**Hand-over note: wet bench for 150 mm wafers**

The customer runs several small wafer lines and strips oxide by hand in buffered hydrofluoric acid. They need a hand-loaded, exhausted wet chemical bench with two heated, filtered etch baths and quick dump rinsing. The acid destroys glass and attacks most metals. We expect 40 benches a year. Works cost should stay under €35,000.

**Process**
- Standard 25-slot carriers, 178 × 143 mm; the wafers' tops stand 161 mm above the carrier's foot. Liquid must cover them by at least 10 mm in every tank.
- Acid up to 85 °C, filtered to 0.2 µm or finer, each bath turned over at least once a minute.
- One bath often stands hot between runs and must not fume freely then.
- One rinse cycle, dump and refill, in under a minute.
- Wet gloves must be rinsed without a hand on any control.

**Place**
- 1500 mm wide and 1500 mm deep when closed; 2.8 m clear height, including anything that opens upward. There is a service corridor behind.
- The raised floor takes 360 kg, bench filled.
- Worktop 850 to 1000 mm high. Its front must bear 200 N from a bottle or a leaning operator.

**Safety**
- Room air must enter the working opening at 0.4 m/s or more.
- Acid lost from a bath or its pipework, up to a full bath, must not reach the room floor.
- One stop button cuts all power. Opening a front service cover stops pumps and heaters.

**Connections**
- Exhaust: 200 mm duct, 800 m³/h
- Deionised water: 32 mm loop, 2 bar (6 at most), 15 L/min
- Rinse drains 50 mm; acid drain G1/2
- Air and nitrogen G1/4, 5.5 bar at most
- 415 V three-phase, 32 A

The designer's answer:

**1. What the wafers ask of a tank**
The wafers' tops stand 161 mm above the grid that carries them, so with 10 mm of cover the overflow must lie at least 171 mm above it. I put the weirs' valleys at 175 mm, which gives 14 mm. Each bath is 204 × 214 mm inside and holds 9.4 L, plus about 2.6 L in the well from which its pump draws. A 15 L/min pump turns 12 L over 1.25 times a minute.

**2. Two baths with one rinser between them**
Between the baths, the rinser takes a carrier from either without carrying it dripping over the other. A rinser for each bath would just fit: the left bath's flange takes 372 mm, the right bath's lid 380 mm and two rinser flanges 628 mm, 1380 mm in all, and cheeks and side cable bring that to about 1445 mm. Still, two 8.4 L rinsers on one 15 L/min supply need 67 s to refill together. One needs 34 s.

**3. A shell without a metal frame**
Two 12 mm polypropylene (PP) cheeks carry floor, sump, walls, header and roof as one weldment on six feet. A stainless frame of 40 × 40 × 3 tube along the edges would be 17.7 m long and weigh 62 kg. My tally of the filled bench already comes to about 320 kg, so the frame would pass 360 kg, and it would stand in acid vapour.

**4. PVDF where hot acid stands**
Baths, grids, the deck plate welded to the right bath and its lid's hinge are PVDF. The rest of the wet structure is PP, which is much cheaper. An all-PVDF bench would pass 360 kg, and PP baths would soften at temperature. A 312 mm bath back grows about 2.6 mm from 20 to 85 °C (312 × 0.00013 × 65), so the tubes have bends that take it.

**5. One bath with a lid**
The right bath hangs under its deck plate, 60 mm lower than the left, so its lid shuts flat on the plate and a skirt returns the drips. Friction washers hold the lid, and it stands open past centre at 100°. Its pane is PMP, for hot condensate. The left bath rests on its deck plate by a flange.

**6. Emptying the rinser fast**
A 100 mm opening in the floor is shut from below by a door that drops 25 mm. Its air cylinder has a 50 mm bore and pushes up with 785 N at 4 bar. The carrier's grid, not the door, sets the pace: 120 holes of 3 mm, a notch and a 3 mm gap round the edge leave about 3500 mm², so I expect some 5 s to dump.

**7. Pumps in front, behind drop-down doors**
Valve, pump, filter and second valve stand in line in a bay under the front deck, where pump and filter can be changed from the operator's side. A pump cabinet behind the tanks would add about 275 mm to a closed depth of 1310 mm and break the 1500 mm limit.

**8. Where a leak goes**
- Drip tray and sump lie under the whole deck. The sump has three compartments, each with its own 50 mm drain.
- The pump bays are a welded tray, 20 mm thick with blind threads only. Gutters lead to a leak probe and spill into the sump.
- The base floor catches what the acid drain's fittings lose. It holds 938 × 845 × 45 mm, about 35 L, before it spills, and carries a leak sensor.

**9. Air and splash**
The opening under the visor is 1276 mm wide and 318 mm high, but leans back and has some 0.44 m² in all, so 800 m³/h gives 0.5 m/s. Slots in the rear wall draw the air over the tanks. Two 398 mm shields slide 358 mm and uncover one tank at a time; a single wide sash would expose all three. The visor swings up and slides back for cleaning. Its weight asks an estimated 12 N m, and two one-way torque hinges hold 8 N m each.

**10. Few contacts near the acid**
Seven process buttons and the glove-wash pedal work by air, piped to switches in the header. Sealed electric buttons would put seven more sets of contacts in the wettest place. Computer, monitor and control gear sit in the header, where a fan keeps room air flowing in. The black fascia in front swings upright, to 2473 mm.

**11. A deck that bears a bottle**
The deck is 15 mm thick. The weakest place along its front is the 103 mm strip before the glove wash. Over 448 mm between bearers, 200 N gives 200 × 448 / 4 = 22,400 N mm and 5.8 MPa, even without the sill under its front edge. At 10 mm the sag would be 3.4 times as large.

**Making, at 40 a year**
- Sheet parts: routed and welded. No mould pays at this number, and every tank stays a set of flat boards. Inside corners take the cutter's radius; grooves 3 mm deep in the cheeks place the cross boards.
- Pipes: sawn and socket fused.
- Dump valve, bosses and the rinser's posts: turned from PP.
- Visor: laser cut acrylic, bent hot.
- Control backplate: laser cut aluminium. Cable trays: 316 sheet, laser cut and folded.
- Bought: pumps, filters, PFA-sheathed 1.2 kW heaters, valves, tube fittings, guns, switchgear, computer and monitor.

**Order of assembly**
1. Weld floor, left cheek and base boards; clip in the water main.
2. Weld the sump with its drains, then fit sump and bay tray.
3. Build the console; lower each coupled pump line into its bay; hang the doors.
4. Add drip tray, slotted wall and header; close with the right cheek, back and roof.
5. Lay the deck, hang the tanks, and connect their tubes through the rear hatches.
6. Fit controls, cable tray and distribution box.
7. Fit shields, visor, fascia and keyboard; test on water.

**Check against the brief**
- Cover over wafers: met, 14 mm in all three tanks.
- 85 °C: not shown yet. Heaters and materials are chosen for it, and 1.2 kW warms 12 L by 65 K in about 45 minutes if nothing is lost. What the open left bath loses by evaporation has to be worked out before release; then to be tested.
- Filtration: met by a 0.1 µm cartridge, where 0.2 µm is asked.
- Turnover: 1.25 a minute at the pump's rating; to be tested with the filter fitted.
- Idle bath: met by the lid on the right bath. The left has none.
- Rinse cycle: about 40 s calculated; to be tested.
- Glove rinse: met, by foot.
- Size: met; about 1345 mm wide with the side cable, 1310 mm deep, 2473 mm high with the fascia up, where 1500, 1500 and 2800 mm are allowed.
- Mass: specified at 293 kg filled, though my tally reaches about 320 kg, against the floor's 360 kg; to be weighed.
- Worktop: met, 905 mm within 850 to 1000 mm. 200 N: met, 5.8 MPa against the 10 MPa or so that PP homopolymer bears for 50 years at 20 °C.
- Air speed: 0.5 m/s calculated with the visor down; to be tested. Missed with it raised and slid back, at about 0.25 m/s, so no acid work then. Before release the visor needs a lock that holds it down until both baths are drained, which costs their acid at each cleaning. What tells the lock that they are empty has to be worked out, for the floats can't tell an empty tank from a low one.
- Leaks: met by trays and drains; a full bath is 12 L, the base floor holds about 35 L, and the sump drains. A leak into the sump runs to the rinse drains, which the plant must treat. Whether it can take a full bath of acid there is still to be asked of the buyer.
- Stop button: missed in one point. It opens the main switch, but the 10 W supply ahead of it, which holds the switch's release in, stays live. Before release that supply must be fed from behind the switch, and from ahead of it only while a sprung changeover button is held to switch the bench on. Front covers: met, by switches on both doors and the fascia. The rear hatches have none, though pumped hot acid runs behind the outer two: before release, these two must get switches in the doors' circuit. Two things have to be worked out first: a place for the button, as the computer's wires run through the box's only free way, and a way into the header for the switches' cables, as the signal loom fills its bushes. The model still lacks these switches, the changeover button and the visor's lock, and still feeds the 10 W supply from ahead of the main switch.
- Connections: met; 200 mm collar, 32 and 50 mm unions, G1/2 and G1/4 female threads, 32 A main switch.
- Cost: not costed, so the €35,000 isn't shown; part prices and working hours must be added up before release. Routed sheet, PVDF for little more than the hot tanks and bought fluid parts serve it.

**Trade-offs I accept, and one I don't**
- The tanks' centres lie 505 to 560 mm behind the front edge, a long reach.
- Carriers must go down along the front weir, because float and probes fill the rear corners.
- The keyboard comes off before the visor rises.
- Rear deck plates lift only after their tanks are uncoupled.
- Without air, only seal friction holds the dump door.
- Not accepted, but still open: the track and visor rail screws are 316 steel and can meet splashes, which attack them. They must be changed to PVDF before release.

design.py (build123d, millimetres) builds the pieces and their assembly, and ends with product, the parts list, where each made piece names the folder of its shop programs. Part 1 of 10:

FILE: design.py
"""Manual wet chemical bench for 150 mm wafers: two filtered, heated etch baths and a quick dump rinser in a welded polypropylene hood."""

from math import cos, pi, radians, sin, tan

from build123d import *


# A board is given by the room that it fills: ((x0, x1), (y0, y1), (z0, z1)); of a pair, the right or rear one.
# x = 0 is the middle of the bench, y = 0 its front.

# ---- Shell
T = 12  # white PP sheet
XO, HEIGHT, SKIRT = 650, 2020, 5
DEPTH = 1100
XI = XO - T
HOUSING, HOUSING_PLAY, HOUSING_R = 3, 0.3, 5.5  # grooves that place the cross boards for welding
INSIDE, HOUSED = (-XI, XI), (-XI - HOUSING, XI + HOUSING)
CORNER, RELIEF = 4, 12  # routed inside corners; relief where a square corner sits in one
SEAM = 0.5  # width and depth of the line where two mouldings meet
BLIND_TAP = 16  # depth of the small blind threads
DRILL_POINT = tan(radians(31))
BASE_Y, STEP_Y, HEAD_Y, HOOD_Y, BACK_Y = 105, 290, 366, 850, DEPTH - T
FLOOR_Z, SILL_Z, KNEE_Z, SUMP_Z, BAY_Z, TRAY_Z, LIP_Z, FASCIA_Z = 50, 115, 330, 470, 492, 868, 925, 1525
BAY_T = 20  # the pumps' tray is thick enough for blind threads and gutters
BAY_TOP = BAY_Z + BAY_T
HEAD_Z = 1557  # the hood's ceiling clears the swinging visor
DECK = (890, 905)
TOE, CHEEK_NOSE, CHEEK_BLEND = (90, 35), 128, 50
CHEEK = ((XI, XO), (0, DEPTH), (SKIRT, HEIGHT))
KEYBOARD_ENTRY, LEAD_D, WIRE_D, GLAND_H = (690, 1600), 5, 4.6, 22  # gland in the right cheek
KEYBOARD_CLIP, CLIP_TURN, CLIP_REACH, CLIP_T = (560, 1330), 53, 10, 1

# ---- Base
FLOOR = (HOUSED, (BASE_Y + T, BACK_Y), (FLOOR_Z - T, FLOOR_Z))
FOOT_X, FOOT_Y = (-590, 0, 590), (150, 1055)
FOOT_BEARER = (INSIDE, (-30, 30), (13, FLOOR_Z - T))
BASE_FRONT = (HOUSED, (BASE_Y, BASE_Y + T), (SKIRT, BAY_Z))
POCKET, HATCH = ((-595, -424), (95, 245)), ((-365, 60), (SILL_Z, 440))
POCKET_X, POCKET_Y, REVEAL_Y, KERB_X, REAR_SILL_Y = POCKET[0][1] + T, 300, 155, -300, 1000
FRONT_SILL_TOP = ((POCKET_X, XI), (BASE_Y + T, REVEAL_Y), (SILL_Z - T, SILL_Z))
FRONT_SILL_BACK = ((POCKET_X, XI), (REVEAL_Y - T, REVEAL_Y), (FLOOR_Z, SILL_Z - T))
REVEAL = ((0, T), (BASE_Y + T, REVEAL_Y), (SILL_Z, BAY_Z))
REAR_SILL_TOP = (HOUSED, (REAR_SILL_Y, DEPTH), (SILL_Z - T, SILL_Z))
REAR_SILL_FACE = (HOUSED, (BACK_Y, DEPTH), (SKIRT, SILL_Z - T))
REAR_SILL_BACK = (HOUSED, (REAR_SILL_Y, REAR_SILL_Y + T), (FLOOR_Z, SILL_Z - T))
REAR_POST = ((XI - 85, HOUSED[1]), (BACK_Y, DEPTH), (SILL_Z, SUMP_Z))
RAISED_FLOOR = ((-XI, KERB_X), (BASE_Y + T, REAR_SILL_Y), (POCKET[1][0] - T, POCKET[1][0]))
KERB = ((KERB_X - T, KERB_X), (REVEAL_Y, REAR_SILL_Y), (FLOOR_Z, POCKET[1][0] - T))
POCKET_WALL = ((POCKET_X - T, POCKET_X), (BASE_Y + T, POCKET_Y), POCKET[1])
POCKET_ROOF = ((-XI, POCKET_X), (BASE_Y + T, POCKET_Y), (POCKET[1][1], POCKET[1][1] + T))
TREAD = ((-XI, POCKET_X - T), (120, POCKET_Y), (POCKET[1][0], POCKET[1][0] + 8))
PEDAL, PEDAL_D, PEDAL_TRAVEL, PEDAL_NIPPLE, TREAD_LANE, TREAD_GROOVE = (-510, 170), 100, 5, (64, 9), 116, 2

# ---- Console
SLOPE = 30
MITRE = T * tan(radians((90 - SLOPE) / 2))
PANEL_Y = (3, 3 + T)
LEDGE_L, MOUSE_LEDGE_L, FIN_KNEE = 110, 190, 785
OUTER_FIN = ((518, 530), (0, BASE_Y), (KNEE_Z, TRAY_Z))
INNER_FIN = ((101, 113), (0, 186), (450, TRAY_Z))
BAY = (INNER_FIN[0][1], OUTER_FIN[0][0])
COLUMN, RECESS = (OUTER_FIN[0][1], XI), (-INNER_FIN[0][0], INNER_FIN[0][0])
DOOR_GAP, DOOR_SWING = 2, 90
DOOR = ((BAY[0] + DOOR_GAP, BAY[1] - DOOR_GAP), PANEL_Y, (462, 780))
COLUMN_FRONT = (COLUMN, PANEL_Y, (KNEE_Z, 783))
COLUMN_BOTTOM = (COLUMN, (PANEL_Y[1], BASE_Y), (KNEE_Z, KNEE_Z + T))
MOUSE_FRONT = (RECESS, PANEL_Y, (458, 680))
RECESS_BACK = (RECESS, (INNER_FIN[1][1] - T, INNER_FIN[1][1]), (750, TRAY_Z))
CONSOLE_BACK = ((BAY[0], XI), (BASE_Y, BASE_Y + T), (810, TRAY_Z))
BAY_FLOOR = (HOUSED, (PANEL_Y[1], STEP_Y), (BAY_Z, BAY_TOP))  # a tray, welded tight all round
KEEPER = ((-T / 2, T / 2), (PANEL_Y[1], 145), (751, TRAY_Z))  # a hook under the drip tray, clear of the door's air tubes
DOOR_PIVOT = (27, BAY_Z - 14)
DOOR_LUG = ((0, 20), (PANEL_Y[1], DOOR_PIVOT[0] + 14), (INNER_FIN[2][0], DOOR_PIVOT[1] + 12))  # its heel stops under the bay floor
DOOR_KNUCKLE = ((0, 15), (DOOR_PIVOT[0] - 10, DOOR_PIVOT[0] + 30), (DOOR_PIVOT[1] - 10, BAY_Z))  # carries the pivot screw's head end
DOOR_SHOULDER = 40
BAY_KERB = (BAY, (PANEL_Y[1] + DOOR_GAP, PANEL_Y[1] + DOOR_GAP + T), (BAY_TOP, BAY_TOP + 25))  # the tray's rim, just behind the door
DRIP_LIP, DRIP_LIP_Z = [(0, 7), (20, 0), (20, 3), (0, 15)], BAY_KERB[2][1] + 4  # what runs down a door drips off it behind the kerb
LEAK_GUTTER, LEAK_GUTTER_X, LEAK_GUTTER_Y = (18, 6), (172, 522), 70  # width and depth; it runs under all the joints of a bay, and on to the scupper
LEAK_PROBE_Y, LEAK_PROBE_FOOT, LEAK_PROBE_LEAD = 92, 24, (-10, 0, 9)  # some 20 mL in the gutter wet it
SCUPPER = ((215, 365), (BAY_TOP - 3, BAY_TOP + 28))  # the gutter spills over its sill into the sump, and the exhaust draws on the bay through it
BAY_PASSES = {"gas": (-620, 236), "left pump": (-325, 262), "left door": (-100, 250), "middle": (0, 240), "right door": (100, 250), "right pump": (325, 262), "stop": (620, 236)}
PASS_D, PASS_H = 32, 15  # air tubes and cables leave the tray through welded collars
DOOR_SWITCH, DOOR_MAGNET_X, MAGNET_SEAT, MAGNET_TAP = (43, 660), BAY[0] + 10, 9, 9.5  # an open door stops the pumps
LOCK_Z, LOCK_D, LOCK_FLATS, LOCK_BARREL = 735, 19, 16, (17, 7)
BUTTON_UP, BUTTON_NECK, BUTTON_TRAVEL = 46, 32, 5
BUTTON_X = (166, 244, 389, 467)
LEFT_BUTTONS = (-BUTTON_X[3], -BUTTON_X[2], -BUTTON_X[0])
BELLOWS_X = (-BUTTON_X[2], -BUTTON_X[0], BUTTON_X[0], BUTTON_X[2], BUTTON_X[3])  # pump 1, timer 1, rinser, pump 2, timer 2
START_X = (-BUTTON_X[3], BUTTON_X[1])
LEGEND = (64, 84, 1.5)
STOP_NECK = 22
MOUSE, MOUSE_UP = (108, 150, 14), 93
MOUSE_SCREWS = [(x, y) for x in (-40, 40) for y in (-40, 60)]

# ---- Sump, deck and hood
LIP = (INSIDE, (0, T), (TRAY_Z + T, LIP_Z))
TRAY = (HOUSED, (T, STEP_Y + T), (TRAY_Z, TRAY_Z + T))
DECK_SILL = (INSIDE, (T, 60), (TRAY_Z + T, DECK[0]))
DECK_BEARER = ((-10, 10), (60, STEP_Y + T), DECK_SILL[2])
DECK_LEDGE = ((XI - T, XI), (STEP_Y + T, HOOD_Y), (DECK[0] - 30, DECK[0]))
BATH_BEARER, BATH_BEARER_X = ((-T / 2, T / 2), DECK_LEDGE[1], (DECK[0] - 120, DECK[0])), (-548, -212)  # carry the left bath, under both edges of its flange
SEAM_X, SEAM_Y, DECK_PLAY = 160, STEP_Y + T / 2, 0.5
DECK_SIDE, DECK_MIDDLE = (SEAM_X + DECK_PLAY, XI - DECK_PLAY), (DECK_PLAY - SEAM_X, SEAM_X - DECK_PLAY)
DECK_FRONT, DECK_REAR = (41 + DECK_PLAY, SEAM_Y - DECK_PLAY), (SEAM_Y + DECK_PLAY, HOOD_Y - DECK_PLAY)
DECK_HOLE, DECK_PITCH, DECK_FIRST, DECK_ROWS = 8, 50, 590, (128, 178, 228, 278, 328, 778, 828)
STEP_WALL = (HOUSED, (STEP_Y, STEP_Y + T), (SUMP_Z, TRAY_Z))
FALL, WELD_GAP = 1, 0.4  # the drip tray falls by a degree to the sump, and that one's floor to its gutters
GRADE = tan(radians(FALL))
SUMP_FLOOR = (HOUSED, (STEP_Y + T + 0.1, BACK_Y), (SUMP_Z, SUMP_Z + T))  # before it is tilted about its rear edge
BAFFLE, BAFFLE_LOW = ((SEAM_X - T / 2, SEAM_X + T / 2), (STEP_Y + T, BACK_Y), (SUMP_Z + T - HOUSING, DECK[0])), 700
GUTTER = (70, 4)
SLOT_WALL = (HOUSED, (HOOD_Y, HOOD_Y + T), (860, HEAD_Z))
SLOT_X, SLOT_Z, SLOT_PITCH, SLOT_WIDTHS = (26, 505), 972, 98.5, (28, 24, 20, 12, 12, 12)
BACK_SEAM = 1500  # the back is butt welded from two sheets
BACK_WALL, UPPER_BACK = ((HOUSED, (BACK_Y, DEPTH), z) for z in ((SUMP_Z, BACK_SEAM), (BACK_SEAM, HEIGHT - T)))
SIDE_HATCH, MIDDLE_HATCH, SIDE_HATCH_X = (380, 220, 4), (230, 220, 3), 402  # width, height, screws along: they open on the joints under each tank
HATCH_Z, HATCH_LAP, GASKET_T, GASKET_SQUEEZE = 660, 30, 5, 1.5  # closed-cell EPDM sponge: 35 kPa at this squeeze, which is 140 N a screw
SUMP_HATCHES = [(-SIDE_HATCH_X, SIDE_HATCH), (0, MIDDLE_HATCH), (SIDE_HATCH_X, SIDE_HATCH)]
HEAD_FLOOR = (HOUSED, (HEAD_Y, HOOD_Y + T), (HEAD_Z, HEAD_Z + T))
HEAD_BACK = (HOUSED, SLOT_WALL[1], (HEAD_Z + T, HEIGHT - T))
ROOF = (HOUSED, (HEAD_Y, DEPTH), (HEIGHT - T, HEIGHT))
VENT, VENT_X, VENT_Y = (180, 10), -460, range(460, 600, 24)  # the header's heat and the buzzer's sound leave by the roof
FAN_AT, FAN, FAN_PITCH, GRILLE_T = (440, 600), (120, 114, 25), 105, 4  # blows room air into the header, which keeps fumes out of it
BROW = ((-555, 555), (HEAD_Y + 44, HEAD_Y + 44 + T), (1965, HEIGHT - T))  # stiffens the roof behind the hinges
SLEEVE_X, SLEEVE_END = -150, DEPTH + 10
SLEEVES = [(SLEEVE_X, z) for z in (1660, 1750, 1840, 1930)]  # the four looms cross the plenum in them
LOOMS, BUSH_L, BUSH_RIM = {"Air": 28.5, "Button": 22, "Signal": 20.5, "Mains": 23}, 20, 3  # each loom's diameter; rubber bushes seal it in its sleeve
LOOM_ARM, LOOM_ARM_Z, LOOM_LANES, LOOM_SLOT = ((SLEEVE_X + 11, SLEEVE_X + 31), (DEPTH, 1274), (-18, 18)), range(1455, 1800, 125), range(1164, 1276, 28), (16, 8.4)
SUMP_GLANDS = [(30 * k - 220, 840) for k in range(8)]  # leads of the baths
SENSOR_GLANDS, HEATER_GLANDS = SUMP_GLANDS[:6], SUMP_GLANDS[6:]
HEATER_LEAD_D, HEATER_JACKET = 5.3, (81, 138, 886)  # a heater's cores run in a PFA jacket from just before the lead block
LEAD_PLUGS = (DEPTH + 48, 935)  # where a bath is unplugged; the plugs have screw terminals, and come off for a lead to pass its gland

# ---- Shields, visor and fascia
LEAN, SHIELD, SHIELD_X, SHIELD_FOOT, SHIELD_PLAY = 19, (398, 374, 4), (-219, 179), (18, 900), 0.3  # their top edges run inside the visor's rail
SLOT_LEAN = LEAN - 0.8  # the slot's play is used up at the shields' lean, so that they don't fall back when the visor rises
SHIELD_END = SHIELD_X[1] + SHIELD[0]
TRACK_L, TRACK_X, TRACK_Y, TRACK_Z, TRACK_SCREWS = 405, (-410, 0, 410), 32, 920, (-188, 0, 188)
PANE_T, VISOR_X, VISOR_HEM = 6, XI - 1, (168, 1243)
VISOR_LEGS = [(53, 90), (304, 48), (110, -26)]  # length and heading of hem, pane and rear flange
SKID, SKID_D, SKID_L = (455, 1380), 50, 20  # the visor swings up about its skids, then slides back with its heels on the runners
RUNNER_Z, VISOR_LIFT = SKID[1] - SKID_D / 2, 36
RUNNER_T, RUNNER_BAR, RUNNER_Y, RUNNER_STOP = 25, 20, 430, 8  # a raised end of its slot stops the visor's shoe at the front
PIVOT_CASE, PIVOT_SHAFT, PIVOT_KEY, PIVOT_TAP = (36, 16), 12, (40, 14, 8), 14  # a one-way torque hinge in each skid holds 8 N m, and the whole visor asks 12
SHOE_L, SHOE_NECK, SHOE_T, SHOE_TONGUE, SHOE_PLAY, SHOE_GAP = 72, 36, 14.5, (10, 30), 0.2, 0.5  # keeps that hinge's hub from turning as it slides
SHOE_KEY_PLAY = 0.15  # its pocket is so much longer and wider than the hub's key, which a screw draws tight on the pocket's floor
SHOE_X, SHOE_SOLE = VISOR_X - PANE_T - SKID_L - SHOE_GAP - SHOE_T, RUNNER_Z - RUNNER_BAR - SHOE_PLAY - SHOE_TONGUE[0]
RUNNER = ((XI - RUNNER_T, XI), (SKID[0] - SHOE_L / 2 - RUNNER_STOP, HOOD_Y), (SHOE_SOLE - SHOE_PLAY - T, RUNNER_Z))
RETURN_EDGE = [(497, 1387), (460, 1360), (436, 1372), (440, 1404), (427, 1402), (332, 1279), (308, VISOR_HEM[1])]
VISOR_REST, REST_PLAY = ((XI - T, XI), (258, 350), (VISOR_HEM[1] - 20, RETURN_EDGE[-2][1])), 3  # its ramp leads the visor down in front of the shields
RAIL_Y, RAIL_X, RAIL_Z = VISOR_HEM[0] - PANE_T / 2, 615, (VISOR_HEM[1], 1292)
RAIL_BACK = ((-RAIL_X, RAIL_X), (RAIL_Y - T, RAIL_Y), RAIL_Z)
RAIL_FRONT = ((1, RAIL_X), (112, 120), RAIL_Z)
RAIL_END = ((RAIL_X - 20, RAIL_X), (RAIL_FRONT[1][1], RAIL_Y - T), RAIL_Z)
RAIL_MIDDLE, RAIL_REBATE = ((-20, 20), RAIL_END[1], (RAIL_Z[0] + 6, RAIL_Z[1])), (20, 12)  # the shields pass in the rebate
SHIELD_STRIP = (2, RAIL_REBATE[0], 18)  # foot, top and height; the shields' top edges lean on its bevel
RAIL_SCREW_X, RAIL_SCREW_Z = (11, RAIL_X - 10), (1255, 1282)
RAIL_FIXINGS = [(x, 1265) for x in (-540, -180, 180, 540)]
KEYBOARD, KEYBOARD_AT, KEY = (444, 148, 18), (8, 94), 18.5
VISOR_PAD, PAD_T = (489, 32), 1.5
KEYBOARD_PADS = [(x, y) for x in (-190, 190) for y in (-50, 50)]  # hook and loop
FASCIA_SET_BACK, BATTEN = 8, (40, 15)  # the fascia begins so far under its hinge line
HINGE_DROP, HINGE_L, HINGE_X, HINGE_HOLES, HINGE_REACH = 9, 60, (-585, -195, 195, 585), (-18, 18), 30  # they hold 16 N m, and the level fascia asks 11
FASCIA_AXIS = (HEAD_Y - PANE_T / 2, HEIGHT - T - HINGE_DROP)
FASCIA = ((-XO, XO), (HEAD_Y - PANE_T, HEAD_Y), (FASCIA_Z, FASCIA_AXIS[1] - FASCIA_SET_BACK))
FASCIA_RIB, FASCIA_RIB_X = ((-PANE_T / 2, PANE_T / 2), (HEAD_Y, HEAD_Y + 40), (1600, 1985)), (-545, -235, 235, 545)  # lead the hand's force to the hinges
WINDOW, WINDOW_R, WINDOW_LAP = ((-162, 162), (1670, 1920)), 6, 10
BLINKER = ((176, 176 + PANE_T), (HEAD_Y, 424), (1650, 1940))  # hides the control gear from the window

# ---- Etch baths, about the middle of their opening
BATH_SUNK = 60
BATHS = [(-380, 553, 0), (450, 529, -BATH_SUNK)]  # the left one lies on its deck plate by a collar and flange, the right one hangs under its own
MOUTH, WALL, WEIR_T = (150, 169), 10, 6
TANK_X, TANK_Y, TANK_Z = 102, (-132, 82), (635, 860)
SCALLOPS, SCALLOP_DEEP = 5, 10
TROUGH, TROUGH_Z = (MOUTH[0] - 4, MOUTH[1] - 4), (820, 880)
TANK_XO, TANK_FRONT = TANK_X + WEIR_T, TANK_Y[0] - WEIR_T
BATH_FLOOR = ((-TANK_XO, TANK_XO), (TANK_FRONT, TROUGH[1]), (TANK_Z[0] - WALL, TANK_Z[0]))
BATH_SIDE = ((TANK_X, TANK_XO), BATH_FLOOR[1], TANK_Z)
BATH_WEIR = ((-TANK_X, TANK_X), (0, WEIR_T), TANK_Z)
BATH_BACK = ((-TROUGH[0] - WALL, TROUGH[0] + WALL), (TROUGH[1], TROUGH[1] + WALL), (BATH_FLOOR[2][0], TROUGH_Z[1]))
TROUGH_FRONT = (BATH_BACK[0], (-TROUGH[1] - WALL, -TROUGH[1]), (TROUGH_Z[0] - WALL, TROUGH_Z[1]))
TROUGH_SIDE = ((TROUGH[0], TROUGH[0] + WALL), (-TROUGH[1], TROUGH[1]), TROUGH_FRONT[2])
TROUGH_SIDE_FLOOR = ((TANK_XO, TROUGH[0]), TROUGH_SIDE[1], (TROUGH_Z[0] - WALL, TROUGH_Z[0]))
TROUGH_FRONT_FLOOR = (BATH_FLOOR[0], (-TROUGH[1], TANK_FRONT), TROUGH_SIDE_FLOOR[2])
COLLAR_SIDE = ((MOUTH[0], MOUTH[0] + WALL), (-MOUTH[1], MOUTH[1]), (TROUGH_Z[1], DECK[1]))
COLLAR_BACK = ((-MOUTH[0] - WALL, MOUTH[0] + WALL), (MOUTH[1], MOUTH[1] + WALL), COLLAR_SIDE[2])
BATH_HANGER = (*COLLAR_SIDE[:2], (TROUGH_Z[1], DECK[0] + BATH_SUNK))
HANGER_FRONT, HANGER_BACK = (BATH_HANGER[1], (-MOUTH[1] - WALL, -MOUTH[1]), BATH_HANGER[2]), (*COLLAR_BACK[:2], BATH_HANGER[2])  # with the hangers, these close the right bath up to its deck
RIM_Z = DECK[1] + 15
BATH_FLANGE = ((-186, 186), (-205, 215), (DECK[1], RIM_Z))
UPSTAND = ((-186, 156), (200, 215), (RIM_Z, RIM_Z + WALL))
BATH_INLET, BATH_SUCTION, BATH_DRAIN = (-70, -5), (40, 126), (-15, -5)
TAIL_PORTS, TAIL_Y = (BATH_INLET, BATH_SUCTION, BATH_DRAIN), 780  # welded pipes bring the right bath's ports out behind it, where their nuts face the hatch
GRID, GRID_Z, GRID_PITCH, GRID_HOLE = (198, 208, 6), 675, 18, 3
GRID_POSTS = [(x, y) for x in (-91, 91) for y in (-96, 96)]
HEATER_RISER, HEATER_H, LEAD_Z = (72, 74), 120, 890
HEATER_D, HEATER_RUNS, HEATER_Y, HEATER_LAYERS = 10, 8, (-112, 56), (7, 27)  # 900 cm2 of sheath, for the 1.5 W/cm2 that PFA bears
LEAD_HOLES = [(-82, LEAD_Z), (83, 887), (83, 899), (124, 897)]  # float, heater and the two probes
BLEED_RETURN, BLEED_OUTLET = (24, 843), 14  # the filter's vent wells into the trough here, under the weir's edge and too high to siphon
BLEED_HOOD, BLEED_WALLS = ((-16, 40), (TROUGH_FRONT[1][0] - 15, TROUGH_FRONT[1][0]), (TROUGH_FRONT[2][0], 860)), (8, 4)  # round its chamber, and behind it
LEAD_BLOCK = ((62, 104), (MOUTH[1] - 14, MOUTH[1]), (TROUGH_Z[1], TROUGH_Z[1] + WALL))
LEAD_CAP, LEAD_CHANNEL, LEAD_SCREWS = (*LEAD_BLOCK[:2], (LEAD_BLOCK[2][1], LEAD_BLOCK[2][1] + WEIR_T)), (7, 6), [(x, MOUTH[1] - 7) for x in (69, 97)]
FLOAT, PROBES, SHELF_Z = (-82, 60), [(65, 52), (89, 52)], (852, 808)
FLOAT_REACH, PROBE_REACH, PROBE_TURNS, SENSOR_NUT = 36, 62, (-10, -18), (19, 16)
FLOAT_BRACKET = ((-TANK_X, -38), (12, TANK_Y[1]), (SHELF_Z[0], SHELF_Z[0] + WEIR_T))
FLOAT_SCREWS, FLOAT_D, FLOAT_H, FLOAT_RISE, FLOAT_DROP = [(-93, 36), (-59, 72)], 24, 22, 8, 68
PROBE_SHELF = ((52, TANK_X), (39, 65), (WEIR_T - 8, WEIR_T))
GUIDE_X, GUIDE_BAR, GUIDE_SCREWS = (-597, -190), ((0, 27), (410, 785), (DECK[1], DECK[1] + 20)), [(16, 425), (16, 770)]
GUIDE = (25, 27, 5)
HANDLE_T, HANDLE_LEAN = 8, 24
HANDLE_L = (2 * TANK_X - HANDLE_T * sin(radians(HANDLE_LEAN))) / cos(radians(HANDLE_LEAN))

# ---- Lid of the right bath, shut, about its hinge line
LID_PIVOT, LID_RAISED, LID_Y, LID_Z, LID_X = (-170, DECK[1] + 17), 26, 176, (-17, 18), (13, 352)
LID_BOSS, LID_BUSH, LID_PITCH, LID_SPIGOT, LID_COLLAR = 26, 14, 1.5, 12, 5  # the lid turns on two threaded bushes, which set its friction; the screws lock them
LID_STOP, BUSH_PINS = 100, (9, 3, 3)  # it stands open past centre; radius, diameter and depth of the holes for a pin spanner
LID_ARM = ((-LID_BOSS / 2, LID_X[1]), (LID_Y - WALL, LID_Y), LID_Z)
LID_END = ((0, WALL), (WALL - LID_Y, LID_Y - WALL), LID_Z)
LID_SKIRT, SKIRT_SLIT = ((LID_X[0] + WALL, 312), (LID_Y - WALL - WEIR_T, LID_Y - WALL), (-40, 0)), (225, 6)  # drips run off it into the bath
LID_TOP, LID_BORDER = (LID_X, (-LID_Y, LID_Y), (LID_Z[1], LID_Z[1] + WALL)), 30
LID_PANE = ((LID_X[0] + 12, LID_X[1] - 12), (17 - LID_Y, LID_Y - 17), (LID_Z[1] - 3, LID_Z[1]))
LID_SCREWS = [(x, y) for x in (LID_X[0] + 21, LID_X[1] - 21) for y in (-140, 0, 140)]
LID_HANDLE = ((LID_X[1] - 28, LID_X[1] - 28 + WALL), (-55, 55), (LID_TOP[2][1], LID_TOP[2][1] + 40))
FRICTION_T, FRICTION_SQUEEZE, BUSH_TAP, LID_TAP = 4, 0.6, 20, 44
LID_BLOCK_Y, LID_BUSH_Y = LID_Y - WALL - FRICTION_T + FRICTION_SQUEEZE, LID_Y + FRICTION_T - FRICTION_SQUEEZE  # a washer is squeezed on each side of each arm
BUSH_SHANK, BUSH_THREAD = LID_BUSH_Y - LID_BLOCK_Y + LID_SPIGOT, LID_SPIGOT + 3

# ---- Quick dump rinser, about its middle
RINSER, RINSE_Y, RINSE_Z, JACKET = (0, 560), 107, (657, 860), (132, 135)
RINSER_FLOOR = ((-TANK_X - WALL, TANK_X + WALL), (-RINSE_Y - WALL, RINSE_Y + WALL), (RINSE_Z[0] - WALL, RINSE_Z[0]))
RINSER_SIDE = ((TANK_X, TANK_X + WALL), (-RINSE_Y, RINSE_Y), RINSE_Z)
RINSER_END = ((-JACKET[0], JACKET[0]), (RINSE_Y, RINSE_Y + WALL), RINSE_Z)
JACKET_SIDE = ((JACKET[0], JACKET[0] + WALL), (-JACKET[1], JACKET[1]), (760, DECK[1]))
JACKET_BACK = ((-JACKET[0] - WALL, JACKET[0] + WALL), (JACKET[1], JACKET[1] + WALL), JACKET_SIDE[2])
RINSER_FLANGE = ((-157, 157), (-180, 225), (DECK[1], RIM_Z))
SPRAY_BARS, NOZZLE_Y, NOZZLE_DIP = [(-120, 882), (120, 882)], (-75, -25, 25, 75), 30  # the nozzles end outside the tank's walls, clear of the carrier
SPRAY_BLOCK, SPRAY_FEED, SPRAY_FEED_Z = ((-140, 140), (175, 205), (865, DECK[1])), (-40, 190), 945
RINSER_FILL = (85, -70)
BUBBLER_FEED, BUBBLER_TIP, BUBBLER_BAR, BUBBLER_CHANNEL, BUBBLER_JET, JET_PLATE_T = (27, 92), -72, (14, 8), (6, 5), 1, 3  # its jets lie under holes of the grid
DUMP_D, DUMP_STROKE, DUMP_BORE, DUMP_ROD, DUMP_FLANGE, DUMP_PCD, BARREL_PCD = 100, 25, 50, 16, 160, 140, 74  # 4 inch dump valve
DUMP_T, DUMP_POST, BARREL_H, BARREL_D, DUMP_BOLTS = 15, 42, 62, 90, 8
SEAT_Z = RINSER_FLOOR[2][0] - DUMP_T
DUMP_HEAD_Z = SEAT_Z - DUMP_POST - DUMP_T
PISTON_H, PISTON_HUB, PISTON_LAND, BARREL_PORTS, BARREL_TAP, PORT_TAP = 26, 36, (7, 17), (14, 54), 19, 9
DUMP_THREAD, DUMP_STUD, DUMP_RELIEF, DOOR_TAP, DOOR_CROWN = (10, 1.5), 23, (7.7, 3), 29, 19
DOOR_GROOVE, BARREL_GROOVE = ((52.4, 57.5), 3.2), ((27.7, 30.4), 1.6)  # for O-rings in a face: radii and depth
PISTON_GROOVE, ROD_GROOVE = (45, (10, 14)), (20, (5.8, 9.2))  # for sliding O-rings: diameter and flanks
PISTON_Z = DUMP_HEAD_Z - 1 - PISTON_H
WAFER_D, WAFER_T, WAFER_FIRST, WAFER_PITCH, WAFER_Z, CARRIER_L = 150, 0.675, 14.53, 4.76, 85.75, 143  # 25-slot carrier for 150 mm wafers

# ---- Glove wash and guns
BOWL, BOWL_Z = ((-488, -298), (157, 263)), (785, DECK[1])
BOWL_OUTSIDE = [(low - WALL, high + WALL) for low, high in BOWL]
BOWL_FLOOR = (BOWL_OUTSIDE[0], (BOWL_OUTSIDE[1][0], BOWL[1][1]), (BOWL_Z[0] - WALL, BOWL_Z[0]))
BOWL_BACK = (BOWL_OUTSIDE[0], (BOWL[1][1], BOWL_OUTSIDE[1][1]), (BOWL_FLOOR[2][0], BOWL_Z[1]))  # the spout's bore is level with the floor
BOWL_LONG, BOWL_END = (BOWL_FLOOR[0], (0, WALL), BOWL_Z), ((0, WALL), BOWL[1], BOWL_Z)
BOWL_RIM = ((-558, -266), (102, 295), (DECK[1], RIM_Z))
BOWL_SPOUT, BOWL_SPRAY, BOWL_JETS = (-440, 793), (172, 850), range(25, 170, 20)
HOLSTERS, HOLSTER = [(-603, 165), (-603, 240)], (50, 3, 55)
N2_GUN, N2_GUN_TURN = (-578, 38, RIM_Z + 12), 70
DI_GUN, DI_GUN_TURN, DI_GUN_L = (-492, 47, RIM_Z + 13), 28, 150
DI_TAP = (-115, 352)
COIL_D, COIL_R, COIL_TURNS = 8, 26, 11
AIR_TUBE, AIR_MAIN, HOSE_WALL, HOSE_GRIP = 6, 8, 1, 12
COIL_WAY = [(-205, 95), (-150, 165), (-60, 188), (45, 198), (72, 245), (10, 280), (-55, 335)]

# ---- Circulation and drains
# In each bay a three-way valve, the pump, the filter and a second such valve stand in one line behind the door, from the outside inward, coupled by flat-faced unions
LOOP_Y, PUMP_X, FILTER_X, COCK_X = 170, (-411, 411), (-283, 283), (-509, -185, 185, 509)
PORT_REACH, PORT_H, PUMP_STROKE, PUMP_AXIS_H = 62, 33, 16, 62
UNION_THREAD, UNION_NUT, UNION_GROOVE = (34, 2), (41, 8, 3), ((10.2, 13.4), 1.9)  # the nut's diameter, thread length and collar; the O-ring's radii and depth
UNION_NECK, UNION_FLANGE, COCK_TAIL, FILTER_TAIL = 24, (31, 4), 36, 66  # a nut slides back on its neck until it is clear of the face
COCK_REACH, COCK_BALL, COCK_DRAIN, COCK_FEET = 38, 32, (30, 14), [(-11, -30), (11, -30)]  # its drain's mouth: so far aside, and so high
COCK_NECK = 70  # lifts the handle above the pump, into sight
EXHAUST_VALVE, EXHAUST_TURNS, BLEED_ELBOW = (28, 11), (90, 0, 180, 90), (20, 10)  # reach and height of their hoses' mouths
PUMP_END, PUMP_ROD, PUMP_PLUG, PUMP_AIR = 93, 12, 80, (100, 126)  # half its length, the rod's and the plugs' diameter, and its two air inlets
PUMP_ROOM, PUMP_PLATE = (72, (28, 78)), (39, 45)  # each bellows' chamber: bore and ends; the faces of its plate at half stroke
BELLOWS_D, BELLOWS_FOLDS, BELLOWS_WALL, BELLOWS_FLANGE = (52, 68), 5, 1, 3
CHECK_BALL, CHECK_BORE, CHECK_ROOM, CHECK_X, CHECK_SEATS = 14, 10, (18, 24), (-13, 13), [(36, 46), (-36, 78)]  # y and z of the inlet and the outlet valves
FILTER_NECK, FILTER_BORE, FILTER_WELL, FILTER_TOP, CARTRIDGE, CARTRIDGE_SPIGOT = 100, 82, (62, 72), 205, (68, 127), (24, 14)  # 5 inch, to pass the door
FILTER_THREAD, FILTER_PITCH, FILTER_GROOVE = (57, FILTER_WELL[1]), 3, ((43.3, 47.1), 2.3)  # for the bowl's O-ring: radii and depth
FILTER_FLANGE, FILTER_LIFT, FILTER_VENT, BLEED_Z = 6, 27, FILTER_TOP + 4, 730
CARTRIDGE_GROOVE, CARTRIDGE_CATCH = (20, (5.3, 8.7)), (37.1, 37.7, 67)  # for its O-ring: diameter and flanks; radii and height of the faces by which the bowl carries it
PUMP_FEET = [(x, y) for x in (-45, 45) for y in (-54, 54)]
FILTER_FEET = [(x, y) for x in (-46, 46) for y in (-46, 46)]
PORT_Z = BAY_TOP + PORT_H
BIG_TUBE, SMALL_TUBE, THIN_TUBE, TUBE_WALL, TUBE_GRIP, BOSS_H = 19, 12.7, 9.5, 1.5, 15, 25  # 3/4, 1/2 and 3/8 inch PFA
BEND_R, FORMED_R = {BIG_TUBE: 155, SMALL_TUBE: 55}, {BIG_TUBE: 55, SMALL_TUBE: 35, THIN_TUBE: 25}  # bent cold, and formed hot
TAIL_BRACKET = ((BATH_INLET[0] - 20, BATH_SUCTION[0] + 20), (BATH_BACK[1][1], BATH_BACK[1][1] + WALL), (PORT_Z + BATH_SUNK - 18, TANK_Z[0] + 25))
RETURN_Y, SUCTION_LANE, TUBE_REST_Y = 875, 605, 760  # the right bath's tubes pass beside it and turn back to their nuts, which leaves it free to grow
DRAIN_PASSES, DRAIN_STEP_Z = [(BATHS[0][0] + BATH_DRAIN[0], 780), (290, 920)], 555  # each bath's drain has a level leg before its gland, for the same reason
BIG_GLAND, SMALL_GLAND, THIN_GLAND, GLAND_LIP, G_HALF = 27, 20, 16, 3, 20.955
PIPES = {20: (1.9, 28, 27, 14), 25: (2.3, 33, 30, 16), 32: (2.9, 41, 37, 18), 50: (4.6, 64, 50, 23)}  # socket fusion: wall, fitting's outside, reach, socket depth
DRAIN_X, DRAIN_Y, DRAIN_Z, UNION_Y = (-255, 88, 255), 985, 278, 1072
DI_Y, DI_Z, DI_ENDS, DI_TEES = 740, 165, (-420, 302), (-310, -210, -4, 96)  # spare outlet, glove wash and gun, sprays, fill
BALL_VALVE_Y, BALL_VALVE_REACH, BRANCH_REACH, RISER_Y, NIPPLE_L, VALVE_REACH = 659, 45, 32, 520, 32, 35
AIR_VALVE_Z = DI_Z + PIPES[20][2] - 2 * PIPES[20][3] + NIPPLE_L + VALVE_REACH
VALVE_AIR, PILOT_SEAT = (44, 47), 26  # mouth of an air valve's pilot fitting, and the boss that it is screwed into
VALVE_SEAT, VALVE_LIFT, VALVE_CHAMBER, VALVE_OUTLET, VALVE_STEM = 8, 4, 36, 12.5, 8
DIAPHRAGM_D, DIAPHRAGM_FREE, DIAPHRAGM_Y, DIAPHRAGM_DISH = 40, 28, (17, 18), 6  # the bonnet backs its flat rim, so that 6 bar lift it with 215 N
PILOT_BORE, PILOT_ROOM, PILOT_PISTON, PILOT_TAP, VALVE_TOP = 34, (26, 55), (27, 38), 7, 58  # the valve's air cylinder, along its stem
VALVE_SPRING, SPRING_SEAT, SPRING_POCKET = (3.5, 27, 4), 34, 31  # wire, mean diameter and turns; 35 long when free, it shuts the valve with about 230 N
SPARE_LEAN, ADAPTOR_L = 23, 64
BUBBLER_VALVE, FORK = (200, 690), (32, 13)  # the fork's length and the pitch of its outlets
CLIP_X, CLIP_H = (-100, 200), 36
ETCH_X, ETCH_Y, ETCH_Z, ETCH_OUT_Z, ETCH_VALVE_STEP, ETCH_TEE_REACH = -81, 920, 412, 268, 110, 32
MANIFOLD_Z, MANIFOLD_REACH = (421, 443), 28  # gathers the drains of the four three-way valves
MANIFOLD_SCREWS, DRAIN_FALL = [(-14, -24), (14, -24)], 1 / 40
DRAIN_GUARD = (HATCH[0], (REVEAL_Y - T, REVEAL_Y), (380, 462))  # carries the manifold, and keeps knees and arms from its tubes
TUBE_HANGER, TUBE_HANGER_DROP, TUBE_HANGER_X, TUBE_HANGER_Y = ((-15, 15), (-T, 0), (-78, 0)), 63, (-354, 192), (396, 646)  # under the bay floor, and under the sump
ETCH_BRACKET_Y, HANGER_Y = (952, 972), (ETCH_Y + 20, ETCH_Y + 20 + T)
ETCH_BRACKET = ((ETCH_X - 27, ETCH_X + 27), ETCH_BRACKET_Y, (ETCH_OUT_Z - 27, SUMP_Z + GRADE * (BACK_Y - ETCH_BRACKET_Y[1])))
VALVE_HANGER, VALVE_SCREWS = ((-30, 30), HANGER_Y, (ETCH_Z - 25, SUMP_Z + GRADE * (BACK_Y - HANGER_Y[1]))), (-14, 14)
TRUNK, TRUNK_PITCH, TRUNK_SCREWS = ((-630, 630), (820, 860), (313, 367)), 19, (-570, -190, 190, 570)
TRUNK_FIXING = (12, 5.5)  # slots along its base take up the scatter of the screws' distances, and the PP rail's growth
TRUNK_RAIL = (HOUSED, TRUNK[1], (TRUNK[2][1], TRUNK[2][1] + T))
TRUNK_HANGER = ((220, 220 + T), TRUNK[1], (TRUNK_RAIL[2][1], SUMP_Z))
ALARM, ALARM_STAND, ALARM_ARCH, ALARM_BOX, ALARM_SCREWS = (-140, 826), (72, 36), (44, 16), (64, 26), [(-18, 0), (18, 0)]
ALARM_LID, ALARM_ENTRY, ALARM_TERMINALS, ALARM_CLEAT = 10, 14, -4, ((16, 36), (36, 36 + T), (0, 15))
AIR_GLANDS = [(-20, 720), (20, 720), (62, 690)]  # to the dump valve and the bubbler
LOOM_X, LOOM_Y, BRIDGE, BRIDGE_EYE = -344, 450, (40, 16, T), (16, 7)  # the air tubes hang under the sump from tie bridges
HOOD_SPRAY_X, HOOD_SPRAY_Y, HOOD_SPRAY_Z, HOOD_UNION_Y = (-70, 80), 800, 1420, DEPTH + 52
REGULATORS, REGULATOR_SCREWS, REGULATOR_AXIS, REGULATOR_PORTS = [(1040, 380), (1040, 215)], [(-29, 16), (29, 16)], 24, (-50, 38)  # air and nitrogen
REGULATOR_PAD = ((REAR_POST[0][0], REAR_POST[0][0] + 15), (REAR_SILL_Y, BACK_Y), (SILL_Z, 410))  # holds them in the open back, where their bowls come off
G_QUARTER = 13.157

# ---- Exhaust
DUCT, DUCT_D, DUCT_WALL, DUCT_H, DAMPER_Z, SPINDLE_D, DAMPER_BOSS, BLADE_SCREWS = (0, 975), 200, 5, 220, HEIGHT + 105, 12, 110, (-50, 50)
SPINDLE_STUD, SPINDLE_RELIEF, BLADE_SEAT = 16, (7.7, 2.5), (93, 3)
SPINDLE_L = 2 * DAMPER_BOSS - 2 + FRICTION_T + T
DRAUGHT_TAP, DRAUGHT_GLAND = HEIGHT + 25, (-200, 770)  # 800 m3/h give 0.5 m/s in the whole open face, and draw 76 Pa in the collar's throat, ahead of the damper
ROOM_TAP = (-200, 700)  # the exhaust switch compares with the room, as the fan keeps the header above that

# ---- Controls; behind the fascia only the monitor shows
SHELF = ((-192, 192), (425, HOOD_Y), (1610, 1610 + T))
SHELF_LEG = ((SHELF[0][1] - T, SHELF[0][1]), (525, HOOD_Y), (HEAD_Z + T, SHELF[2][0]))
PLENUM_RIB = (SHELF_LEG[0], (HOOD_Y + T, HOOD_Y + T + 150), (HEAD_Z, HEIGHT - T))  # holds shelf and legs as a beam that carries the header floor
MONITOR, MONITOR_Y, MONITOR_TAIL = (350, 370, 305), 430, 110
SCREEN, SCREEN_GAP = ((-141, 141), (48, 267)), 1.5
COMPUTER, COMPUTER_AT = (180, 380, 350), (440, 630)
LAMP_Y, LAMP_WINDOW = 470, (290, 28)
LAMP_PANE = ((-345, 345), (LAMP_Y - 50, LAMP_Y + 50), (HEAD_Z + T, HEAD_Z + T + 4))
LAMP_SCREWS = [(x, LAMP_Y + y) for x in (-330, 330) for y in (-20, 20)]
BACKPLATE = ((-625, -240), (HOOD_Y - 23, HOOD_Y - 18), (1575, 1995))
BACKPLATE_SCREWS = [(x, z) for x in (-610, -255) for z in (1587, 1983)]
CONTROL_RAIL, CONTROL_RAILS = 330, [(-432, 1878), (-432, 1752)]
ISLAND_AT, ISLAND_SCREWS, ISLAND_PORTS, PORT_PITCH = (-360, 1655), (-88, 88), (-46, 36), 13
BOARD_AT, BOARD, BOARD_STANDOFF = (-540, 1648), (140, 100, 1.6), 10
BOARD_SCREWS = [(x, y) for x in (-65, 65) for y in (-45, 45)]
CONTACTS = ["START1", "PUMP1", "TIMER1", "RINSE", "START2", "PUMP2", "TIMER2", "FOOT"]  # the air switches, from the left
ACID_VALVES = ["PULSE1A", "PULSE1B", "PULSE2A", "PULSE2B", "DRAIN1", "DRAIN2"]  # fed through the safety relay

RINSE_VALVES = ["DUMP", "BUBBLE", "WASH", "SPRAY", "FILL"]  # fed past it: glove wash and rinser work with a door open or the exhaust down
BOARD_PLUGS = {  # each plug's middle and turn on the board, and its nets from pin 1
    "J1": ((-63, 30, 90), ["+24V", "GND", "+24V_SAFE"]),
    "J2": ((-39, 42, 0), ["+24V", *CONTACTS]),
    "J3": ((30, 42, 0), ["+24V", "LEAK", *[net for bath in "12" for net in ("+24V", "LEVEL" + bath, "PROBE" + bath, "GND", "CUTOUT" + bath, "GND")]]),
    "J4": ((63, -12, 90), ["+24V_SAFE", *ACID_VALVES, "+24V", *RINSE_VALVES]),
    "J5": ((-63, -22, 90), ["LEVEL1", "HEAT1", "LEVEL2", "HEAT2", "CONTACTOR", "HEAT_TRIP", "STOP0", "STOP1"]),
    "J6": ((63, 26, 90), ["+24V", "LEAK", "+24V", "LEAK"]),
}
CARD_SOCKET = (63.5, -40)  # the D-sub 37 to the computer: spacing and y of its two posts
TIE_MOUNTS, TIE_MOUNT = [(-613, 1740), (-613, 1900), (-545, 1975), (-440, 1975), (-420, 1703)], (19, 5)
EARTH_SCREW, LUGS_T, LOCK_WASHER_T = (-545, 1797), 1.6, 0.5
INTERLOCK, INTERLOCK_SIZE, INTERLOCK_SCREWS = (-560, 394), (50, 25, 13), [(-15, 0), (15, 0)]  # senses a magnet on the fascia
RESET_AT, RESET_NECK, RESET_L = (430, 1620), 22, 40  # the safety relay stays out until this button in the right cheek is pressed
ISLAND_INLET, ISLAND_SOCKET = (96, 20, 16), (-45, 22, 66)
TRAY_X, TRAY_BACK, CABLE_TRAY, TRAY_SLOT, TRAY_PITCH, TRAY_HOLE_X = -394, DEPTH + 15, (300, 25, 1.2), (20, 7), (50, 30), 130
CABLE_TRAY_Z, UPPER_TRAY_Z, TRAY_FIRST_ROWS = (820, 1782), (1784, 2010), (835, 1805)
TRAY_PAD, TRAY_PAD_Z, TRAY_SCREW_X = ((TRAY_X - CABLE_TRAY[0] / 2, TRAY_X + CABLE_TRAY[0] / 2), (DEPTH, TRAY_BACK), (-20, 20)), (850, 1090, 1570, 1690, 1925), (-120, 0, 120)
OUTLET_X = -333  # a conduit runs up the tray beside the box
TRAY_EARTH, TRAY_WASHER_T = (TRAY_X + 75, TRAY_PAD_Z[-1]), 0.7  # this screw only earths the tray, by a nut welded behind it
TRAY_TIES = range(895, 1200, 120)
COUPLER, COUPLER_Z, COUPLER_SLOTS, COUPLER_SCREW_Z = 100, (1716, 1850), range(1735, 1832, 32), (1735, 1805)
BOX_AT, BOX, BOX_BASE_D, BOX_ROWS, BOX_RAIL = (-467, 1815), (250, 410, 110), 60, (-63, 63), 240
BOX_FIXINGS, BOX_SPACER = [(BOX_AT[0] - TRAY_X - x, z - BOX_AT[1]) for x in TRAY_SCREW_X[:2] for z in TRAY_PAD_Z[3:]], 24
BOX_SCREWS = [(x, y) for x in (-114, 114) for y in (-194, 194)]
BOX_RAIL_H, MODULE, FLAP, FLAP_HINGE = 12, 18, (244, 120, 12), 56
FLAP_LATCH, FLAP_LUG_X, TOGGLE_H = 12 - FLAP[1], (-90, 90), 73.5
FLAP_RIB, FLAP_TEETH, BOX_BADGE = 150, (3.5, 8), ((-14, 14), (-149, -131))  # the grip's rib; pitch and number of its teeth each side; a sunk field in the cover
BOX_MODULES, CONDUIT = ((0, 11), (2, 12)), (22, BOX[1] / 2, 35)
BOX_GLANDS, FEEDER_D = [*[((30 * k - 90, -BOX[1] / 2, 30), -1) for k in range(7)], ((-17, BOX[1] / 2, 16), 1)], 7  # places, and the way along y that each faces
EARTH_BAR, EARTH_WAYS, EARTH_PITCH = (0, -140, 18), 8, 26
BOX_TIES = [(3 - BOX[0] / 2, 20, z) for z in (29, 49)]  # hold the two long earth wires

# Modules on the header's rails: width, height, depth, nose, shoulder, terminals; and their places along the rail
TERMINAL_ROWS = [(0, 48), (1, 112)]
SUPPLY, CONTACTOR, SAFETY_RELAY = (40, 125, 113, 110, 100, 4), (45, 85, 97, 51, 68, 4), (22.5, 99, 114, 60, 80, 4)
HEATER_RELAY, TERMINALS, AIR_SWITCH, DRAUGHT_SWITCH = (22.5, 98, 103, 60, 90, 2), (78, 48, 42, 24, 32, 15), (26, 60, 45, 36, 30, 2), (70, 80, 55, 60, 40, 2)
GEAR = {"Power supply-1": (-138, SUPPLY), "Contactor-1": (-90, CONTACTOR), "Safety relay-1": (-55, SAFETY_RELAY),
        "Heater relay-1": (-30, HEATER_RELAY), "Heater relay-2": (-4, HEATER_RELAY), "Exhaust switch-1": (124, DRAUGHT_SWITCH)}


# ---- Drawing aids
SUB = Mode.SUBTRACT
UP = (Align.CENTER, Align.CENTER, Align.MIN)
RIGHT, LEFT, REAR, FRONT, ABOVE, BELOW = (1, 0, 0), (-1, 0, 0), (0, 1, 0), (0, -1, 0), (0, 0, 1), (0, 0, -1)


def mid(ends):
    return (ends[0] + ends[1]) / 2


def size(ends):
    return ends[1] - ends[0]


def about(half, middle=0):
    return (middle - half, middle + half)


def grown(ends, by):
    return (ends[0] - by, ends[1] + by)


def polar(start, length, angle):
    return (start[0] + length * cos(radians(angle)), start[1] + length * sin(radians(angle)))


def across(room):
    """The axis along which a board is thin."""
    return min((2, 1, 0), key=lambda k: size(room[k]))


def extent(room):
    return [ends for k, ends in enumerate(room) if k != across(room)]


def thick(room):
    return size(room[across(room)])


def other(room, axis=0):
    """The room of a pair's left (or front) board."""
    return tuple((-ends[1], -ends[0]) if k == axis else ends for k, ends in enumerate(room))


def datum(room):
    """A sketch plane that takes the bench's sizes and leaves the board lying flat, its corner at the origin."""
    u, v = extent(room)
    return Plane(origin=(-u[0], -v[0], 0))


def aimed(at, z_way, x_way=None):
    return Plane(origin=at, x_dir=x_way or (REAR if abs(z_way[0]) > 0.5 else RIGHT), z_dir=z_way).location


def laid(room):
    """Stands a flat board in its room."""
    (x, _), (y, behind), (z, _) = room
    return (aimed((x, y, z), RIGHT), aimed((x, behind, z), FRONT), Pos(x, y, z))[across(room)]


def pair(room, axis=0):
    return [laid(other(room, axis)), laid(room)]


def span(u, v, r=0, mode=Mode.ADD):
    with Locations((mid(u), mid(v))):
        if r:
            RectangleRounded(size(u), size(v), r, mode=mode)
        else:
            Rectangle(size(u), size(v), mode=mode)


def outline(*points, mode=Mode.ADD):
    turning = sum(a[0] * b[1] - a[1] * b[0] for a, b in zip(points, points[1:] + points[:1]))
    Polygon(*(points if turning > 0 else points[::-1]), align=None, mode=mode)


def holes(d, points):
    with Locations(*points):
        Circle(d / 2, mode=SUB)


def blend(sketch, point, r):
    fillet(sketch.vertices().sort_by_distance((*point, 0))[0], r)


def block(x, y, z, mode=Mode.ADD):
    with Locations((mid(x), mid(y), mid(z))):
        Box(size(x), size(y), size(z), mode=mode)


def rod(d, at, way, length, mode=Mode.ADD):
    with Locations(aimed(at, way)):
        Cylinder(d / 2, length, align=UP, mode=mode)


def prism(flats, at, way, length, sides=6, mode=Mode.ADD):
    with BuildSketch(Plane(aimed(at, way))) as section:
        RegularPolygon(flats / 2, sides, major_radius=False)
    extrude(section.sketch, length, mode=mode)


def slab(u, v, r, z, mode=Mode.ADD):
    with BuildSketch(Plane.XY.offset(z[0])) as section:
        span(u, v, r)
    extrude(section.sketch, size(z), mode=mode)


def spun(*profile, mode=Mode.ADD):
    """Revolves (radius, z) points about z."""
    with BuildSketch(Plane.XZ) as section:
        outline(*profile)
    revolve(section.sketch, Axis.Z, mode=mode)


def turned(*profile):
    with BuildPart() as part:
        spun(*profile)
    return part.part


def ring(outer, inner, length):
    return turned((inner / 2, 0), (outer / 2, 0), (outer / 2, length), (inner / 2, length))


def pipe(d, length):
    return ring(d, d - 2 * PIPES[d][0], length)


def board(room, *drilled, windows=(), r=0):
    """A routed rectangular board with (diameter, places) holes and (u, v) windows."""
    with BuildPart() as part:
        with BuildSketch(datum(room)):
            span(*extent(room), r)
            for u, v in windows:
                span(u, v, CORNER, SUB)
            for d, points in drilled:
                holes(d, points)
        extrude(amount=thick(room))
    return part.part


def scallops(ends, top):
    """What the router takes off a weir's edge: crests at both ends, valleys between."""
    step, half = size(ends) / SCALLOPS / 4, SCALLOP_DEEP / 2
    r = (step**2 + half**2) / (2 * half)
    points = [(ends[0] + k * step, top - half * (0, 1, 2, 1)[k % 4]) for k in range(4 * SCALLOPS + 1)]
    with BuildSketch(mode=Mode.PRIVATE) as waste:
        with BuildLine():
            RadiusArc(points[0], points[1], r)
            for k in range(1, len(points) - 2, 2):
                ThreePointArc(*points[k : k + 3])
            RadiusArc(points[-2], points[-1], r)
            Polyline(points[-1], (ends[1], top + 5), (ends[0], top + 5), points[0])
        make_face()
    return waste.sketch


def bent_tube(points, d, radius):
    """From the first point, which is its origin, bent at each corner."""
    points = [Vector(p) - Vector(points[0]) for p in points]
    with BuildPart() as part:
        with BuildLine() as way:
            FilletPolyline(*points, radius=radius)
        with BuildSketch(Plane(origin=(0, 0, 0), z_dir=points[1])):
            Circle(d / 2)
            Circle(d / 2 - TUBE_WALL, mode=SUB)
        sweep(path=way.wire())
    return part.part


def hose(points, d, ways):
    """Lies in a free curve from the first point, which is its origin; its straight ends sit in the fittings."""
    points = [Vector(p) - Vector(points[0]) for p in points]
    with BuildPart() as part:
        with BuildLine() as way:
            Spline(*points, tangents=ways, tangent_scalars=(1, 1))
        with BuildSketch(Plane(origin=(0, 0, 0), z_dir=ways[0])):
            Circle(d / 2)
            Circle(d / 2 - HOSE_WALL, mode=SUB)
        sweep(path=way.wire(), is_frenet=True)
        extrude(part.faces().filter_by(GeomType.PLANE), HOSE_GRIP)
    return part.part


def on_slope(x, knee, up=0, out=0):
    """A place on one of the console's sloping ledges."""
    return Pos(x, PANEL_Y[0], knee) * Rot(SLOPE, 0, 0) * Pos(0, up, out)


def visor_face(inward):
    """Hem, knee, crown and tail of a surface so far inside the middle of the visor's sheet, from the skids' axis."""
    corners, headings = [from_skid(VISOR_HEM)], [heading for _, heading in VISOR_LEGS]
    for leg in VISOR_LEGS:
        corners.append(polar(corners[-1], *leg))
    return [polar(p, inward / cos(radians(a - b) / 2), (a + b) / 2 - 90) for p, a, b in zip(corners, headings[:1] + headings, headings + headings[-1:])]


def from_skid(point):
    return (point[0] - SKID[0], point[1] - SKID[1])


def on_visor(x, down):
    """A place on the visor's pane, so far down from its crown."""
    return Pos(x, *within(SKID, visor_face(0)[2])) * Rot(VISOR_LEGS[1][1], 0, 0) * Pos(0, -down, PANE_T / 2)


def on_fascia(x, down, out=0):
    return Pos(x, *FASCIA_AXIS) * Rot(90, 0, 0) * Pos(0, -down, PANE_T / 2 + out)


def within(centre, point):
    return (centre[0] + point[0], centre[1] + point[1])


def under_sump(y):
    return SUMP_Z + GRADE * (BACK_Y - y)


def fallen(way):
    """A direction on the sump's sloping floor."""
    return tuple(Vector(way).rotate(Axis.X, -FALL))


def hatch_screws(wide, high, count):
    (left, right), (low, top) = about((wide + HATCH_LAP) / 2), about((high + HATCH_LAP) / 2)
    return [(left + (right - left) * k / (count - 1), z) for z in (low, top) for k in range(count)] + [(left, 0), (right, 0)]


# ---- Places that follow from the sizes
BRACKET_SCREWS = [(x + step, FASCIA_AXIS[0] + HINGE_REACH) for x in HINGE_X for step in HINGE_HOLES]
SILL_SCREWS = [(x + step, TRACK_Y) for x in TRACK_X for step in TRACK_SCREWS]
SPRAY_HEADING = 144
SPRAY_RISER = polar(within(RINSER, SPRAY_FEED), 111, SPRAY_HEADING)
SUMP_PASSES = [*DRAIN_PASSES, within(RINSER, RINSER_FILL), SPRAY_RISER, DI_TAP]
STEP_PASSES, BLEED_PASSES = [(x, PORT_Z) for x in COCK_X], [(x, BLEED_Z) for x in FILTER_X]
COCK_HANDS = (1, -1, 1, -1)  # the side on which each three-way valve has its pump or filter
COCK_DRAINS = [(x - hand * COCK_DRAIN[0], LOOP_Y) for x, hand in zip(COCK_X, COCK_HANDS)]
PUMP_SCREWS, FILTER_SCREWS, COCK_SCREWS = ([within((x, LOOP_Y), p) for x in places for p in feet] for places, feet in ((PUMP_X, [p[::-1] for p in PUMP_FEET]), (FILTER_X, FILTER_FEET), (COCK_X, COCK_FEET)))
BAY_SCREWS = PUMP_SCREWS + FILTER_SCREWS + COCK_SCREWS + [(x, LEAK_PROBE_Y) for x in about(FILTER_X[1] + LEAK_PROBE_FOOT)]
